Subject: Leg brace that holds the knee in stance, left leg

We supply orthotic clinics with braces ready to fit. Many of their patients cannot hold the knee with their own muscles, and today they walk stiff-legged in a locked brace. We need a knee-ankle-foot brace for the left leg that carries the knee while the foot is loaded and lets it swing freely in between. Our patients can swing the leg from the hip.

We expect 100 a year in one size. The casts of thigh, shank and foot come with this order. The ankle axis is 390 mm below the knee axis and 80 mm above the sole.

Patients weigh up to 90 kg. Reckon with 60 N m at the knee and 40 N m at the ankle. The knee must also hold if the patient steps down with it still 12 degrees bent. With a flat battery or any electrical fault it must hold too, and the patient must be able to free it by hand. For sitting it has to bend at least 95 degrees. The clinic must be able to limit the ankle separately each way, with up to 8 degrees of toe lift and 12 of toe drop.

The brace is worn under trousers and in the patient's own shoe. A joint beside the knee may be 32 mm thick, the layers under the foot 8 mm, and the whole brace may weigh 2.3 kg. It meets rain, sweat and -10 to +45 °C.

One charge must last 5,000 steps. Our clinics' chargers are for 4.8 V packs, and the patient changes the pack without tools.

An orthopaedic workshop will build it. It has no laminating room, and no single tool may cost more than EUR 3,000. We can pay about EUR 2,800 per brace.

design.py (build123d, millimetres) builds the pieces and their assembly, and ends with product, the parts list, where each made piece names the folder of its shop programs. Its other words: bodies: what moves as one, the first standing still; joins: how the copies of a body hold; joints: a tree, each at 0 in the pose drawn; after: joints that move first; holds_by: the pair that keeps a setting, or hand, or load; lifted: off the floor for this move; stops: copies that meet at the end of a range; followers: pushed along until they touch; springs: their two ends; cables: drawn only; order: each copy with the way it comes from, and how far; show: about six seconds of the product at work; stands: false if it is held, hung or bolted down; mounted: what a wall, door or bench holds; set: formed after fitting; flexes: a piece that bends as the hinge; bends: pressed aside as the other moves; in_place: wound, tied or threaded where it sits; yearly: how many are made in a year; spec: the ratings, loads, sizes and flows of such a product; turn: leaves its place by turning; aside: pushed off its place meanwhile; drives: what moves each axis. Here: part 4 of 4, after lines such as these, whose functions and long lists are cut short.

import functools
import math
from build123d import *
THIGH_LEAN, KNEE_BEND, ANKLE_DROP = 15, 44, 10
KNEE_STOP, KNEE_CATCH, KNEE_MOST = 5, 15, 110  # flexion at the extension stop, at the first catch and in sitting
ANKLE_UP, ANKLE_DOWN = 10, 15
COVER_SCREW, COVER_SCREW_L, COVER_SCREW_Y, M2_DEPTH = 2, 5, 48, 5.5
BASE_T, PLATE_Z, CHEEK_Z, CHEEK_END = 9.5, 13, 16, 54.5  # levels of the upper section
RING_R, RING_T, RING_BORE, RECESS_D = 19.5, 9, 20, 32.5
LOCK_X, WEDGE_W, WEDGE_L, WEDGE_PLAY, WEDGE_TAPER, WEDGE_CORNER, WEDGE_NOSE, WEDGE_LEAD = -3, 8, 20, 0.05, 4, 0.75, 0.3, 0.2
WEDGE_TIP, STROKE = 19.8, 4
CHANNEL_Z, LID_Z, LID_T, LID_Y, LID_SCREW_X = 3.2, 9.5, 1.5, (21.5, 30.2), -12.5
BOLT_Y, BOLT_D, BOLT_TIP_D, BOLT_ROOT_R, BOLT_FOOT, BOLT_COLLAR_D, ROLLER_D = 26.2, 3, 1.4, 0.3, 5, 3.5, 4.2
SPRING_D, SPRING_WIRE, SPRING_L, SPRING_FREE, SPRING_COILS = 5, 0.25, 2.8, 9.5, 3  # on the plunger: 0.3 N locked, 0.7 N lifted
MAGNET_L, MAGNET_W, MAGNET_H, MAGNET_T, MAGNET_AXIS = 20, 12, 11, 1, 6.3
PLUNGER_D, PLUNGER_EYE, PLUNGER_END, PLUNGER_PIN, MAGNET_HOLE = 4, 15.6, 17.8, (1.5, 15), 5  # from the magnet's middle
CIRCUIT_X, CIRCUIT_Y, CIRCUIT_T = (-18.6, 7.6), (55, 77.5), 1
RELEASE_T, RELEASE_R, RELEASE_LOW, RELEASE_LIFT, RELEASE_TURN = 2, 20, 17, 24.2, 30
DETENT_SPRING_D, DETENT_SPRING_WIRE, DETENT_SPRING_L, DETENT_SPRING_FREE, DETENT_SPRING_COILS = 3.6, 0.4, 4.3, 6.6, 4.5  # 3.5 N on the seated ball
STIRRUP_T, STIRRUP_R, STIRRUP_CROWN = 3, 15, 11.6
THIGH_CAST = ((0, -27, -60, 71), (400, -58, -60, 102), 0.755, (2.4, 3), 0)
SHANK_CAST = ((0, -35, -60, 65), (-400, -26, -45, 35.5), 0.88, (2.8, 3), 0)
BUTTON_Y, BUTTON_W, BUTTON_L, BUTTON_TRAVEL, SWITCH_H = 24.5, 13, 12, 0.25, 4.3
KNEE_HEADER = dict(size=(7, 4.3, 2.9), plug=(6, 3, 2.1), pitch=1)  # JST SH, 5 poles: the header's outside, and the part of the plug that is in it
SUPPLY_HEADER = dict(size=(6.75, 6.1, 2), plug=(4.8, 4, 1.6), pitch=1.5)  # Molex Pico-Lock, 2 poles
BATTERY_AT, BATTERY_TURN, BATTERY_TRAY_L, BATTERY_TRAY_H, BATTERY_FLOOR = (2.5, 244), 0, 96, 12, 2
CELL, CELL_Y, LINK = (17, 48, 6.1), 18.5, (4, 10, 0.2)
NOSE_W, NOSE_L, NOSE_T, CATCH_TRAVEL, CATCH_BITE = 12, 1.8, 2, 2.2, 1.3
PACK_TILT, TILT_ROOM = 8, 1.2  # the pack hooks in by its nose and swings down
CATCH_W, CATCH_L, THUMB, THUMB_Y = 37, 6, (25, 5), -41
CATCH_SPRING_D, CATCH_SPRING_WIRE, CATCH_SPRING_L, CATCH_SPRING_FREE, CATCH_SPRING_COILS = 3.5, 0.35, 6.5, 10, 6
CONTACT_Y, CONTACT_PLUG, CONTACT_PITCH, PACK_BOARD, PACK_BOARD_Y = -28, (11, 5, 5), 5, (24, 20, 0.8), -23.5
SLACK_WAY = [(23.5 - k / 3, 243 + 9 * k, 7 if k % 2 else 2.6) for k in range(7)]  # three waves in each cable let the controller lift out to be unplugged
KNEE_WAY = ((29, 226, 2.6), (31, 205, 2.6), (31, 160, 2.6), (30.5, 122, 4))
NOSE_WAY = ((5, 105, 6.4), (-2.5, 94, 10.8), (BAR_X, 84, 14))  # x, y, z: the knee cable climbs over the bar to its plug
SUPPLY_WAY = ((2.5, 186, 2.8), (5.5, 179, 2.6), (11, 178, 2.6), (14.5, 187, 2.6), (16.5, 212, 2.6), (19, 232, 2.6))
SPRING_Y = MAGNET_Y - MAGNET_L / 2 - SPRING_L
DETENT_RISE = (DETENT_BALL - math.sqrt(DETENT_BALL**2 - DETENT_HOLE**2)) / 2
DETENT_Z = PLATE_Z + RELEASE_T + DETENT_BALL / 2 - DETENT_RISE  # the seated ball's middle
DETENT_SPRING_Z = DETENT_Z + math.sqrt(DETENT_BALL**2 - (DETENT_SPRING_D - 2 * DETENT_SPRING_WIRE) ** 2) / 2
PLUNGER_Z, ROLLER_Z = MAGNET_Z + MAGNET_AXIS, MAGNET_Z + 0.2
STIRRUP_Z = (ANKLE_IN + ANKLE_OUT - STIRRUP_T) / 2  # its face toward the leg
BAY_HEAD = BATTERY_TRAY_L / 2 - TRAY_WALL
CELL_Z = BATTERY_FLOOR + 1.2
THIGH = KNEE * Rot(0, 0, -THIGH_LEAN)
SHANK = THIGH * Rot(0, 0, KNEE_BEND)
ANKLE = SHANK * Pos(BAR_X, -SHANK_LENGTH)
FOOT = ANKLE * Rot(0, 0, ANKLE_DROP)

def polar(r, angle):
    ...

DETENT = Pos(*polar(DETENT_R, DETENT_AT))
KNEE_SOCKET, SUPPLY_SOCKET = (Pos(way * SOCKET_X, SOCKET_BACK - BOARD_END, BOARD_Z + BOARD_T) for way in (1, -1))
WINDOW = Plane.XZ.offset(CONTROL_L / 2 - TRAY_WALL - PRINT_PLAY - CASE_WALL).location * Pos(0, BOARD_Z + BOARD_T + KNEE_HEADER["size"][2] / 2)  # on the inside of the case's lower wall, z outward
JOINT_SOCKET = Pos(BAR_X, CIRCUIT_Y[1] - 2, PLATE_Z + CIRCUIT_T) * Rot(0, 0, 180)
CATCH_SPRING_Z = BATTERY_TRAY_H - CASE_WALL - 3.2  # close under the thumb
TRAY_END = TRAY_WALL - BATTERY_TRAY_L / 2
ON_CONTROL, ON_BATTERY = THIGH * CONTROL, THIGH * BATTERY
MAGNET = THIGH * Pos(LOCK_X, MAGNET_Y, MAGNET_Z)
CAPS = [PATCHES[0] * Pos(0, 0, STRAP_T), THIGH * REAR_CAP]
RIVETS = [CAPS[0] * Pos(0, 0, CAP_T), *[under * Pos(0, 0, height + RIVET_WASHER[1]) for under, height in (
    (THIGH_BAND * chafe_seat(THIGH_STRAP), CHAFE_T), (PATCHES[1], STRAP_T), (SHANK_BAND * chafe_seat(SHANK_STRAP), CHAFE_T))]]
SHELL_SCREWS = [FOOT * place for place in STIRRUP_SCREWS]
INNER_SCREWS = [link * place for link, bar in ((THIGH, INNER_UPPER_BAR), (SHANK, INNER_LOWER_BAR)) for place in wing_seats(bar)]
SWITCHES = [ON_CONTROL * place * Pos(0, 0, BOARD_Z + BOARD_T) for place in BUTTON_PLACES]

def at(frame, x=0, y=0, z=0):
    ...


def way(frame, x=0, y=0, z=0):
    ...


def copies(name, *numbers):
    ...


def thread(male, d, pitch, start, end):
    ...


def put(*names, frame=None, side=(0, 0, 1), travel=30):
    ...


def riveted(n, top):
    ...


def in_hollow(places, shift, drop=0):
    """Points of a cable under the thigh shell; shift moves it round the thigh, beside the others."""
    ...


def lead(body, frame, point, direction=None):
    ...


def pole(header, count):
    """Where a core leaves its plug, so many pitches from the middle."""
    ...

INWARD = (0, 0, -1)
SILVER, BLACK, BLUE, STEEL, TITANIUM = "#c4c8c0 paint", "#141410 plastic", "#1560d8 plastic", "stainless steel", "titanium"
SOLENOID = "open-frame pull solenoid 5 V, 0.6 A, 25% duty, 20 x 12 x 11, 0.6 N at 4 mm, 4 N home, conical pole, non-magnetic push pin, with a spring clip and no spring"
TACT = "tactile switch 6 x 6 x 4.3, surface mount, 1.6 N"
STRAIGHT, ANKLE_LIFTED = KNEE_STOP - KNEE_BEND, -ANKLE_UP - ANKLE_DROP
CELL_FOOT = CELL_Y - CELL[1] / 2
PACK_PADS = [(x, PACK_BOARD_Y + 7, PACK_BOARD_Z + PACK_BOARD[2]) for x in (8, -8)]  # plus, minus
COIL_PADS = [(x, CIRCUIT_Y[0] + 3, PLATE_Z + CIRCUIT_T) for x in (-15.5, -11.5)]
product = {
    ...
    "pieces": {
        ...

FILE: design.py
        "Circuit screw": {"bought": "ISO7045 M2x4", "finish": STEEL},
        "Controller screw": {"bought": "ISO7380 M3x8", "finish": STEEL},
        "Insert": {"bought": "INSERT M3x4"},
        "Bushing pin": {"bought": "ISO2338 4x8"},
        "Sensor magnet": {"bought": "MAGNET 2x1"},
        "Detent ball": {"bought": "BALL 4", "finish": STEEL},
        "Loop": {"bought": "welded reducing loop for 50 and 25 mm webbing, wire 4", "material": "stainless steel", "finish": STEEL, "grams": 12},
        "Rivet washer": {"bought": "large or penny washer M4, 16 x 1.2, zinc steel", "material": "mild steel", "finish": "zinc steel", "grams": 1.76},
        "Backing washer": {"bought": "ISO7089 M4"},
        "Rivet": {"bought": "semi-tubular rivet 4 x 10, oval head, steel, grips 8.2", "material": "zinc steel", "finish": "blackened steel", "grams": 1.15, "set": True},  # takes 640 N; a strap pulls with 230 at each end
        "Magnet frame": {"bought": SOLENOID, "material": "zinc steel", "finish": "zinc steel", "grams": 4.5, "threads": [thread(False, COVER_SCREW, 0.4, (0, y, 0), (0, y, MAGNET_T)) for y in (MAGNET_HOLE, -MAGNET_HOLE)]},
        "Magnet coil": {"bought": SOLENOID, "material": "copper wire", "finish": "black tape", "grams": 5.7},
        "Magnet plunger": {"bought": SOLENOID, "material": "nickel-plated steel", "finish": "steel", "grams": 2.2},
        "Switch body": {"bought": TACT, "material": "pa6", "finish": BLACK, "grams": 0.25},
        "Switch stem": {"bought": TACT, "material": "pom", "finish": "grey plastic", "grams": 0.03},
        "Sound vent": {"bought": "self-adhesive acoustic vent 5.5, water-repellent polyester mesh", "material": "polyester fabric", "finish": "black fabric", "grams": 0.01},
        "Light pipe": {"bought": "panel light pipe 2 x 6, domed head 2.8", "material": "pc", "finish": "clear", "grams": 0.03},
        "Knee socket": {"bought": "JST SM05B-SRSS-TB header, 5 poles, 1 A", "material": "pa6", "finish": "white plastic", "grams": 0.1},
        "Knee plug": {"bought": "JST SHR-05V-S plug, 5 poles, 1 A", "material": "pa6", "finish": "white plastic", "grams": 0.1},
        "Supply socket": {"bought": "Molex Pico-Lock 504050-0291 header, 2 poles, 3.5 A", "material": "pa6", "finish": "white plastic", "grams": 0.1},
        "Supply plug": {"bought": "Molex Pico-Lock 504051-0201 plug, 2 poles, 3.5 A", "material": "pa6", "finish": "white plastic", "grams": 0.1},
        "Battery plug": {"bought": "spring-pin connector, 2 poles, 5 mm pitch, 3 A, 6.5 high when free, 5.8 working", "material": "pa6", "finish": BLACK, "grams": 0.6},
        "Cell": {"bought": "prismatic NiMH cell 1.2 V 850 mAh, 17 x 48 x 6.1", "material": "nickel-plated steel", "finish": "green plastic", "grams": 17},
    },
    "bodies": {
        "thigh": ["Thigh shell-1"],
        "shank": ["Lower section-1", "Collar bushing-1", "Bushing pin-1", "Bumper-1", "Hinge lower-1", "Hinge bushing-1", *copies("Bar screw", 5, 6, 7, 8), "Ankle bar screw-1", "Shank shell-1", "Shank wing-1", "Shank liner-1", "Lower bar-1", "Inner lower bar-1",
                  "Ankle head-1", "Barrel nut-1", "Ankle screw-1", *copies("Stop screw", 1, 2), *copies("Wing screw", 3, 4),
                  "Shank strap-1", "Strap patch-2", "Chafe-2", "Loop-2", *copies("Rivet washer", 2, 3), *copies("Backing washer", 3, 4), *copies("Rivet", 3, 4)],
        "foot": ["Stirrup-1", "Ankle bushing-1", "Ankle washer-1", "Foot shell-1", "Ankle pad-1", "Insole-1", *copies("Shell screw", 1, 2, 3)],
        "wedge": ["Wedge-1", "Actuating bolt-1", "Roller-1", "Magnet plunger-1", "Sensor magnet-1"],
        "release plate": ["Release plate-1"],
        "detent ball": ["Detent ball-1"],
        "lower button": ["Button-1", "Button membrane-1", "Switch stem-1"],
        "upper button": ["Button-2", "Button membrane-2", "Switch stem-2"],
        "catch": ["Battery catch-1"],
    },
    "joins": [
        *[[a, b, "glue"] for a, b in (
            ("Thigh wing-1", "Thigh shell-1"), ("Shank wing-1", "Shank shell-1"), ("Casing-1", "Thigh shell-1"),  # solvent cement; the seams are sanded flush and painted over
            # Bars and stirrup are roughened, primed and bonded with an elastic two-part polyurethane, which lets the shells grow and shrink
            ("Upper bar-1", "Thigh shell-1"), ("Inner upper bar-1", "Thigh wing-1"), ("Lower bar-1", "Shank shell-1"), ("Inner lower bar-1", "Shank wing-1"), ("Stirrup-1", "Foot shell-1"),
            ("Ankle head-1", "Lower bar-1"), ("Controller tray-1", "Thigh shell-1"), ("Battery tray-1", "Thigh shell-1"), ("Ankle pad-1", "Foot shell-1"), ("Insole-1", "Foot shell-1"),
            ("Thigh liner-1", "Thigh shell-1"), ("Shank liner-1", "Shank shell-1"),  # on stuck-on hook tape, so that they peel out for washing
            ("Inlay-1", "Knee cover-1"), ("Sensor magnet-1", "Magnet plunger-1"), ("Controller back-1", "Controller case-1"), ("Battery lid-1", "Battery base-1"), ("Battery board-1", "Battery base-1"),
            *[(f"Button membrane-{n}", host) for n in (1, 2) for host in (f"Button-{n}", "Controller case-1")], *[(name, "Controller case-1") for name in ("Light pipe-1", "Light pipe-2", "Plug seal-1", "Sound vent-1")],
            ("Cell-1", "Battery base-1"), ("Cell-2", "Battery base-1"), ("Cell-3", "Cell-1"), ("Cell-4", "Cell-2"), ("Cell pad-1", "Battery lid-1"), ("Catch spring-2", "Battery tray-1"), ("Plug retainer-1", "Battery tray-1"), ("Battery plug-1", "Plug retainer-1"))],
        *[[a, b, "press"] for a, b in (
            ("Bushing pin-1", "Lower section-1"), ("Bumper-1", "Lower section-1"), ("Actuating bolt-1", "Wedge-1"), ("Hinge bushing-1", "Hinge lower-1"), ("Ankle bushing-1", "Stirrup-1"), ("Ankle washer-1", "Ankle bushing-1"),
            ("Knee plug-1", "Knee socket-1"), ("Knee plug-2", "Knee socket-2"), ("Supply plug-1", "Supply socket-1"))],
        *[[name, "Controller tray-1", "press"] for name in copies("Insert", 1, 2, 3, 4)],  # knurled, and set hot
        *[[part, "Controller board-1", "solder"] for part in ("Knee socket-1", "Supply socket-1", "Switch body-1", "Switch body-2")],
        ["Knee socket-2", "Joint circuit-1", "solder"],
        ["Knee cover-1", "Joint screw-1", "snap"],
        *[[f"Cell link-{stack}", f"Cell-{n}", "weld"] for stack in (1, 2) for n in (stack, stack + 2)],  # spot welds; the lower and the upper cell of a stack point opposite ways
        *[[f"Rivet-{n}", f"Backing washer-{n}", "stake"] for n in (1, 2, 3, 4)],
        ["Strap patch-1", "Thigh strap-1", "sew"], ["Strap patch-2", "Shank strap-1", "sew"], ["Loop-1", "Chafe-1", "linked"], ["Loop-2", "Chafe-2", "linked"],
    ],
    "joints": [
        # Knee and ankle have no drive: the wearer's leg moves them, and the wedge holds the knee only in stance. The ankle's stop screws are drawn at their widest setting
        {"name": "knee", "type": "hinge", "on": "thigh", "moves": "shank", "at": at(THIGH, z=RING_T / 2), "axis": way(THIGH, z=1), "range": [STRAIGHT, KNEE_MOST - KNEE_BEND], "holds_by": "load", "lifted": True},
        {"name": "ankle", "type": "hinge", "on": "shank", "moves": "foot", "at": at(ANKLE, z=STIRRUP_Z + STIRRUP_T / 2), "axis": way(ANKLE, z=1), "range": [ANKLE_LIFTED, ANKLE_DOWN - ANKLE_DROP], "holds_by": "load", "lifted": True},
        {"name": "lock", "type": "slide", "on": "thigh", "moves": "wedge", "at": at(THIGH, LOCK_X, BOLT_Y, (CHANNEL_Z + LID_Z) / 2), "axis": way(THIGH, y=-1), "range": [0, STROKE], "after": {"knee": STRAIGHT}},
        {"name": "manual release", "type": "hinge", "on": "thigh", "moves": "release plate", "at": at(THIGH, z=PLATE_Z), "axis": way(THIGH, z=-1), "range": [0, RELEASE_TURN], "holds_by": ["Detent ball-1", "Release plate-1"]},
        {"name": "detent", "type": "slide", "on": "thigh", "moves": "detent ball", "at": at(THIGH * DETENT, z=DETENT_Z), "axis": way(THIGH, z=1), "range": [0, round(DETENT_RISE + 0.02, 2)]},
        *[{"name": name, "type": "slide", "on": "thigh", "moves": name, "at": at(place, z=SWITCH_H), "axis": way(place, z=-1), "range": [0, BUTTON_TRAVEL], "holds_by": "hand", "flexes": f"Button membrane-{n}"}
          for n, name, place in zip((1, 2), ("lower button", "upper button"), SWITCHES)],  # the switch's dome returns each, and its membrane gives a few tenths more
        {"name": "catch", "type": "slide", "on": "thigh", "moves": "catch", "at": at(ON_BATTERY, 0, THUMB_Y, CATCH_SPRING_Z), "axis": way(ON_BATTERY, y=-1), "range": [0, CATCH_TRAVEL]},
    ],
    "drives": [{"joint": "lock", "by": ["Magnet frame-1", "Magnet plunger-1"], "rated": 0.6, "peak": 4, "speed": 100}],  # pulls only: with the plunger out, and with it home
    "followers": [{"joint": "detent", "between": ["Detent ball-1", "Release plate-1"], "toward": -1}],
    "stops": [
        {"joint": "knee", "at": STRAIGHT, "between": ["Lower section-1", "Upper section-1"]},
        {"joint": "knee", "at": KNEE_MOST - KNEE_BEND, "between": ["Lower section-1", "Upper section-1"]},
        *[{"joint": "ankle", "at": end, "between": ["Stirrup-1", f"Stop screw-{n}"]} for n, end in enumerate((ANKLE_LIFTED, ANKLE_DOWN - ANKLE_DROP), 1)],
        {"joint": "lock", "at": 0, "between": ["Magnet plunger-1", "Magnet frame-1"]},
        {"joint": "lock", "at": STROKE, "between": ["Wedge-1", "Lower section-1"]},
        *[{"joint": "manual release", "at": end, "between": ["Release plate-1", "Knee cover-1"]} for end in (0, RELEASE_TURN)],
        *[{"joint": "catch", "at": end, "between": ["Battery catch-1", "Battery tray-1"]} for end in (0, CATCH_TRAVEL)],
        *[stop for n, name in ((1, "lower button"), (2, "upper button")) for stop in (
            {"joint": name, "at": 0, "between": [f"Button-{n}", "Controller case-1"]}, {"joint": name, "at": BUTTON_TRAVEL, "between": [f"Switch stem-{n}", f"Switch body-{n}"]})],
    ],
    "bends": [["Bumper-1", "Upper section-1"]],
    "springs": [
        {"copy": "Lock spring-1", "from": lead("wedge", THIGH, (LOCK_X, SPRING_Y, PLUNGER_Z)), "to": lead("thigh", THIGH, (LOCK_X, SPRING_Y + SPRING_L, PLUNGER_Z))},
        {"copy": "Detent spring-1", "from": lead("detent ball", THIGH * DETENT, (0, 0, DETENT_SPRING_Z)), "to": lead("thigh", THIGH * DETENT, (0, 0, DETENT_SPRING_Z + DETENT_SPRING_L))},
        {"copy": "Catch spring-1", "from": lead("thigh", ON_BATTERY, (0, TRAY_END, CATCH_SPRING_Z)), "to": lead("catch", ON_BATTERY, (0, TRAY_END + CATCH_SPRING_L, CATCH_SPRING_Z))},
    ],

    # Rail 4.8 V, 1.9 A for 60 ms at most: four NiMH cells in series (a link at the head of each stack, a jumper between the stacks' upper feet), resettable fuse on the battery board,
    # spring-pin plug, red and grey battery cable, reverse-polarity transistor on the controller board.
    # Rail 7 V, 0.85 A: step-up converter on the controller board, so that the magnet pulls alike on a full and a spent pack.
    # Rails 3.3 V, 30 mA, both behind the converter: a regulator on the controller board for microcontroller, gyroscope and accelerometer, buttons, lamps and sounder,
    # and one on the joint circuit for the Hall sensor and the gate driver. The flat knee cable has five cores side by side: the magnet's plus, ground, command, 7 V, lock state.
    # Magnet, 8.3 ohms: a switch in its plus on the controller board, and a transistor in its minus with a flyback diode on the joint circuit. Each has its own drive, and either alone cuts the coil.
    # The command reaches the knee's gate driver through a capacitor, so one that sticks dies within half a second.
    # Warm, it draws 0.73 A for 60 ms to pull (0.89 N against 0.5 N) and is then pulsed to 0.35 A for the swing (1.4 N against 0.8 N): 0.6 W on average, of the 0.75 W that it bears.
    # 5,000 steps and a day's electronics take 500 mAh.
    # Linear Hall sensor for the wedge's position: on the joint circuit, read through the same cable and a filter. Without current the spring locks the knee, so there is no stop button.
    # The joint circuit is brushed with acrylic lacquer once the coil's leads are soldered on, as the knee cover is open at the release tab.
    "cables": [
        *[{"d": 0.8, "finish": "grey plastic", "through": [
            lead("thigh", ON_CONTROL * KNEE_SOCKET, pole(KNEE_HEADER, core), (0, -1, 0)), *in_hollow([*SLACK_WAY[::-1], *KNEE_WAY], 1.1 + 0.65 * core),
            *[lead("thigh", THIGH, (x + core, y, z)) for x, y, z in NOSE_WAY], lead("thigh", THIGH * JOINT_SOCKET, pole(KNEE_HEADER, -core), (0, 1, 0))]} for core in (-2, -1, 0, 1, 2)],
        *[{"d": 1, "finish": f"{colour} plastic", "through": [
            lead("thigh", ON_BATTERY, (side * 0.6, CONTACT_Y - CONTACT_PLUG[1] / 2, 0.6), (0, -1, 0)), lead("thigh", ON_BATTERY, (side * 0.6, -BATTERY_TRAY_L / 2, 0.8), (0, -1, 0)),
            *in_hollow(SUPPLY_WAY[:4], 0.4 * side, 0.7 * side), *in_hollow(SUPPLY_WAY[4:], -0.45 * side), *in_hollow(SLACK_WAY, -2.2 - 0.45 * side),
            lead("thigh", ON_CONTROL * SUPPLY_SOCKET, pole(SUPPLY_HEADER, -side / 2), (0, 1, 0))]} for side, colour in ((1, "red"), (-1, "grey"))],
        *[{"d": 0.8, "finish": f"{colour} plastic", "through": [lead("thigh", MAGNET, (-4.3, y, MAGNET_AXIS + 0.6), (-1, 0, 0)), lead("thigh", THIGH, (pad[0], CIRCUIT_Y[0] - 1, PLUNGER_Z + 1)), lead("thigh", THIGH, pad, INWARD)]}
          for y, pad, colour in zip((3, 6), COIL_PADS, ("red", "black"))],
        *[{"d": 1, "finish": f"{colour} plastic", "through": [lead("thigh", ON_BATTERY, (pad[0], CELL_FOOT, CELL_Z + CELL[2] - 1.5), (0, -1, 0)), lead("thigh", ON_BATTERY, (pad[0], pad[1] + 4, pad[2] + 1.6)), lead("thigh", ON_BATTERY, pad, (0, -1, -1))]}
          for pad, colour in zip(PACK_PADS, ("red", "black"))],
        {"d": 1, "finish": "black plastic", "through": [lead("thigh", ON_BATTERY, (-6, CELL_FOOT, CELL_Z + CELL[2] + 1), (1, -1, 0)), lead("thigh", ON_BATTERY, (6, CELL_FOOT, CELL_Z + CELL[2] + 1), (1, 1, 0))]},
    ],
    "order": [
        {"group": "wedge", "steps": [put("Wedge-1"), put("Actuating bolt-1", frame=THIGH)]},
        {"group": "magnet", "steps": [put("Magnet frame-1", "Magnet coil-1"), put("Lock spring-1", frame=THIGH, side=(0, -1, 0)), put("Magnet plunger-1", frame=THIGH, side=(0, -1, 0), travel=40), put("Sensor magnet-1", frame=THIGH, side=(0, 1, 0)),
                                      put("Lock cover-1", frame=THIGH, side=INWARD), put("Frame screw-1", frame=THIGH, side=INWARD)]},
        {"group": "circuit", "steps": [put("Joint circuit-1"), put("Knee socket-2", frame=THIGH), put("Knee plug-2", frame=THIGH, side=(0, 1, 0))]},
        {"group": "ring", "steps": [put("Lower section-1"), put("Bushing pin-1", "Bumper-1", frame=THIGH), put("Collar bushing-1", frame=THIGH)]},
        # The cover is filled lying on its back, and the joint is lowered on to it
        {"group": "cover", "steps": [put("Knee cover-1"), put("Inlay-1", frame=THIGH), *[put(name, frame=THIGH, side=INWARD) for name in ("Detent spring-1", "Detent ball-1", "Release plate-1")]]},
        {"group": "knee", "steps": [
            put("Upper section-1"), put("@wedge", frame=THIGH), put("Roller-1", frame=THIGH),
            put("@circuit", frame=THIGH), put(*copies("Circuit screw", 1, 2), frame=THIGH), put("@magnet", frame=THIGH), put("Cover screw-3", frame=THIGH), put("Magnet screw-1", frame=THIGH, side=INWARD),
            put("@ring", frame=THIGH, side=INWARD), put("Axial washer-1", frame=THIGH, side=INWARD), put("Joint screw-1", frame=THIGH, side=INWARD),
            put("@cover", frame=THIGH), put("Cover screw-1", frame=THIGH, side=(-1, 0, 0)), put("Cover screw-2", frame=THIGH, side=(1, 0, 0)),
            put("Upper bar-1", frame=THIGH, side=INWARD), put(*copies("Bar screw", 1, 2), frame=THIGH, side=INWARD)]},
        {"group": "hinge leaf", "steps": [put("Hinge lower-1"), put("Hinge bushing-1", frame=THIGH, side=INWARD)]},
        {"group": "inner hinge", "steps": [put("Hinge upper-1"), put("Hinge washer-1", frame=THIGH, side=INWARD), put("@hinge leaf", frame=THIGH, side=INWARD), put("Hinge screw-1", "Inner upper bar-1", frame=THIGH, side=INWARD), put(*copies("Bar screw", 3, 4), frame=THIGH, side=INWARD)]},
        *[{"group": f"loop {n}", "steps": [put(f"Loop-{n}"), {"put": [f"Chafe-{n}"], "in_place": "threaded"}]} for n in (1, 2)],
        {"group": "foot", "steps": [
            put("Stirrup-1"), put("Ankle bushing-1", frame=FOOT), put("Ankle washer-1", frame=FOOT, side=INWARD, travel=10), put("Foot shell-1", frame=FOOT, side=(0, -1, 0.1), travel=90),
            *[put(f"Shell screw-{n}", frame=place) for n, place in enumerate(SHELL_SCREWS, 1)], put("Insole-1", frame=FOOT, side=(0, 1, -0.2), travel=110), put("Ankle pad-1", frame=FOOT, side=(0, 1, -0.6), travel=90)]},
        {"group": "ankle head", "steps": [put("Ankle head-1"), put(*copies("Stop screw", 1, 2), frame=SHANK, side=(0, 1, 0))]},
        {"group": "shank wing", "steps": [put("Shank wing-1"), put("Inner lower bar-1", frame=SHANK, travel=70), put(*copies("Wing screw", 3, 4), frame=INNER_SCREWS[2])]},
        {"group": "thigh wing", "steps": [put("Thigh wing-1"), put("@inner hinge", frame=THIGH, travel=60), put(*copies("Wing screw", 1, 2), frame=INNER_SCREWS[0])]},
        # Each wing is cemented to its shell on a mandrel through both knee pivots
        {"group": "shank", "steps": [
            put("Shank shell-1"), put("Lower bar-1", frame=SHANK, side=INWARD, travel=80), put("@shank wing", frame=SHANK, side=INWARD),
            put("@loop 2", frame=RIVETS[3]), *riveted(4, "Rivet washer-3"),
            put("Strap patch-2", frame=RIVETS[2]), *riveted(3, "Rivet washer-2"), {"put": ["Shank strap-1"], "in_place": "threaded"},  # its end goes under the washer before the rivet is set
            put("Shank liner-1", frame=SHANK, side=(SHANK_CAST[0][1] - SHANK_CAST[1][1], -SHANK_CAST[1][0], SHANK_CAST[0][2] - SHANK_CAST[1][2]), travel=380),
            put("@ankle head", frame=SHANK, side=(0, -1, 0)), put("Ankle bar screw-1", frame=SHANK, side=INWARD), put("@foot", frame=FOOT, side=(0, -1, 0), travel=60),
            put("Barrel nut-1", frame=SHANK, side=INWARD, travel=15), put("Ankle screw-1", frame=SHANK)]},
        {"group": "battery tray", "steps": [put("Battery tray-1"), put("Battery catch-1", frame=ON_BATTERY, side=INWARD), put("Catch spring-1", frame=ON_BATTERY, side=INWARD),
                                            put("Plug retainer-1", frame=ON_BATTERY, side=INWARD), put("Battery plug-1", frame=ON_BATTERY), put("Catch spring-2", frame=ON_BATTERY)]},
        {"group": "controller tray", "steps": [put("Controller tray-1"), put(*copies("Insert", 1, 2, 3, 4), frame=ON_CONTROL)]},
        {"group": "board", "steps": [put("Controller board-1"), put("Knee socket-1", "Supply socket-1", frame=ON_CONTROL), put("Switch body-1", "Switch stem-1", frame=ON_CONTROL), put("Switch body-2", "Switch stem-2", frame=ON_CONTROL)]},
        {"group": "controller", "steps": [put("Controller case-1"), put(*copies("Light pipe", 1, 2), frame=ON_CONTROL), put("Plug seal-1", frame=ON_CONTROL * WINDOW), put("Sound vent-1", frame=ON_CONTROL, side=INWARD),
                                          put(*copies("Button", 1, 2), frame=ON_CONTROL, side=INWARD), put(*copies("Button membrane", 1, 2), frame=ON_CONTROL, side=INWARD),
                                          put("@board", frame=ON_CONTROL, side=INWARD), put("Controller back-1", frame=ON_CONTROL, side=INWARD),
                                          put("Knee plug-1", "Supply plug-1", frame=ON_CONTROL, side=(0, -1, 0))]},
        *[{"group": f"stack {n}", "steps": [put(f"Cell-{n}"), put(f"Cell-{n + 2}", frame=ON_BATTERY), put(f"Cell link-{n}", frame=ON_BATTERY, side=(0, 1, 0))]} for n in (1, 2)],
        {"group": "battery", "steps": [put("Battery base-1"), put("@stack 1", frame=ON_BATTERY), put("@stack 2", frame=ON_BATTERY), put("Battery board-1", "Cell pad-1", frame=ON_BATTERY), put("Battery lid-1", frame=ON_BATTERY)]},
        put("Thigh shell-1"), put("Rivet cap-2", frame=CAPS[1]), put("Cap nut-1", frame=CAPS[1], side=INWARD), put("Controller screw-5", frame=CAPS[1]),
        put("@battery tray", frame=ON_BATTERY), put("@controller tray", frame=ON_CONTROL), put("@knee", frame=THIGH, side=INWARD, travel=110),
        put("Casing-1", frame=THIGH, side=INWARD, travel=110),  # it shuts in the cables, whose plugs lie ready in the controller's tray
        put("@thigh wing", frame=THIGH, side=INWARD), put("@shank", frame=SHANK, side=(0, -1, 0), travel=80),
        put(*copies("Bar screw", 5, 6), frame=SHANK), put(*copies("Bar screw", 7, 8), frame=SHANK, side=INWARD),
        put("@controller", frame=ON_CONTROL), put(*copies("Controller screw", 1, 2, 3, 4), frame=ON_CONTROL),
        put("@loop 1", frame=RIVETS[1]), *riveted(2, "Rivet washer-1"), {"put": ["Thigh strap-1"], "in_place": "threaded"},
        put("Strap patch-1", frame=RIVETS[0]), *riveted(1, "Rivet cap-1"),
        put("Thigh liner-1", frame=THIGH, side=(THIGH_CAST[1][1] - THIGH_CAST[0][1], THIGH_CAST[1][0], 0), travel=430),
        {"put": ["@battery"], "turn": {"at": at(ON_BATTERY, 0, BAY_HEAD, BATTERY_FLOOR + NOSE_T), "axis": way(ON_BATTERY, x=-1), "angle": PACK_TILT},
         "path": [[v * (NOSE_L + 0.7) for v in way(ON_BATTERY, 0, *polar(1, 180 - PACK_TILT))], [v * 30 for v in way(ON_BATTERY, z=1)]], "aside": {"Battery catch-1": [v * CATCH_TRAVEL for v in way(ON_BATTERY, y=-1)]}},
    ],
    "show": [
        {"move": {"knee": 22, "ankle": -ANKLE_DROP}, "seconds": 0.9},
        {"move": {"knee": STRAIGHT}, "seconds": 1.3},
        {"move": {"lock": STROKE}, "seconds": 0.4},
        {"move": {"ankle": ANKLE_DOWN - ANKLE_DROP}, "seconds": 0.6},
        {"move": {"ankle": ANKLE_LIFTED}, "seconds": 1.2},
        {"move": {"lock": 0}, "seconds": 0.4},
        {"move": {"knee": 0, "ankle": 0}, "seconds": 1.2},
    ],
    "stands": False,
    "mounted": ["Thigh shell-1"],  # not bolted down: it is strapped to the wearer's leg and stands in the shoe
    "spec": {
        "grams": 2000,
        "volts": 4.8,
        "loads": [{"joint": "knee", "newton_metres": 60}, {"joint": "ankle", "newton_metres": 40}],
    },
}
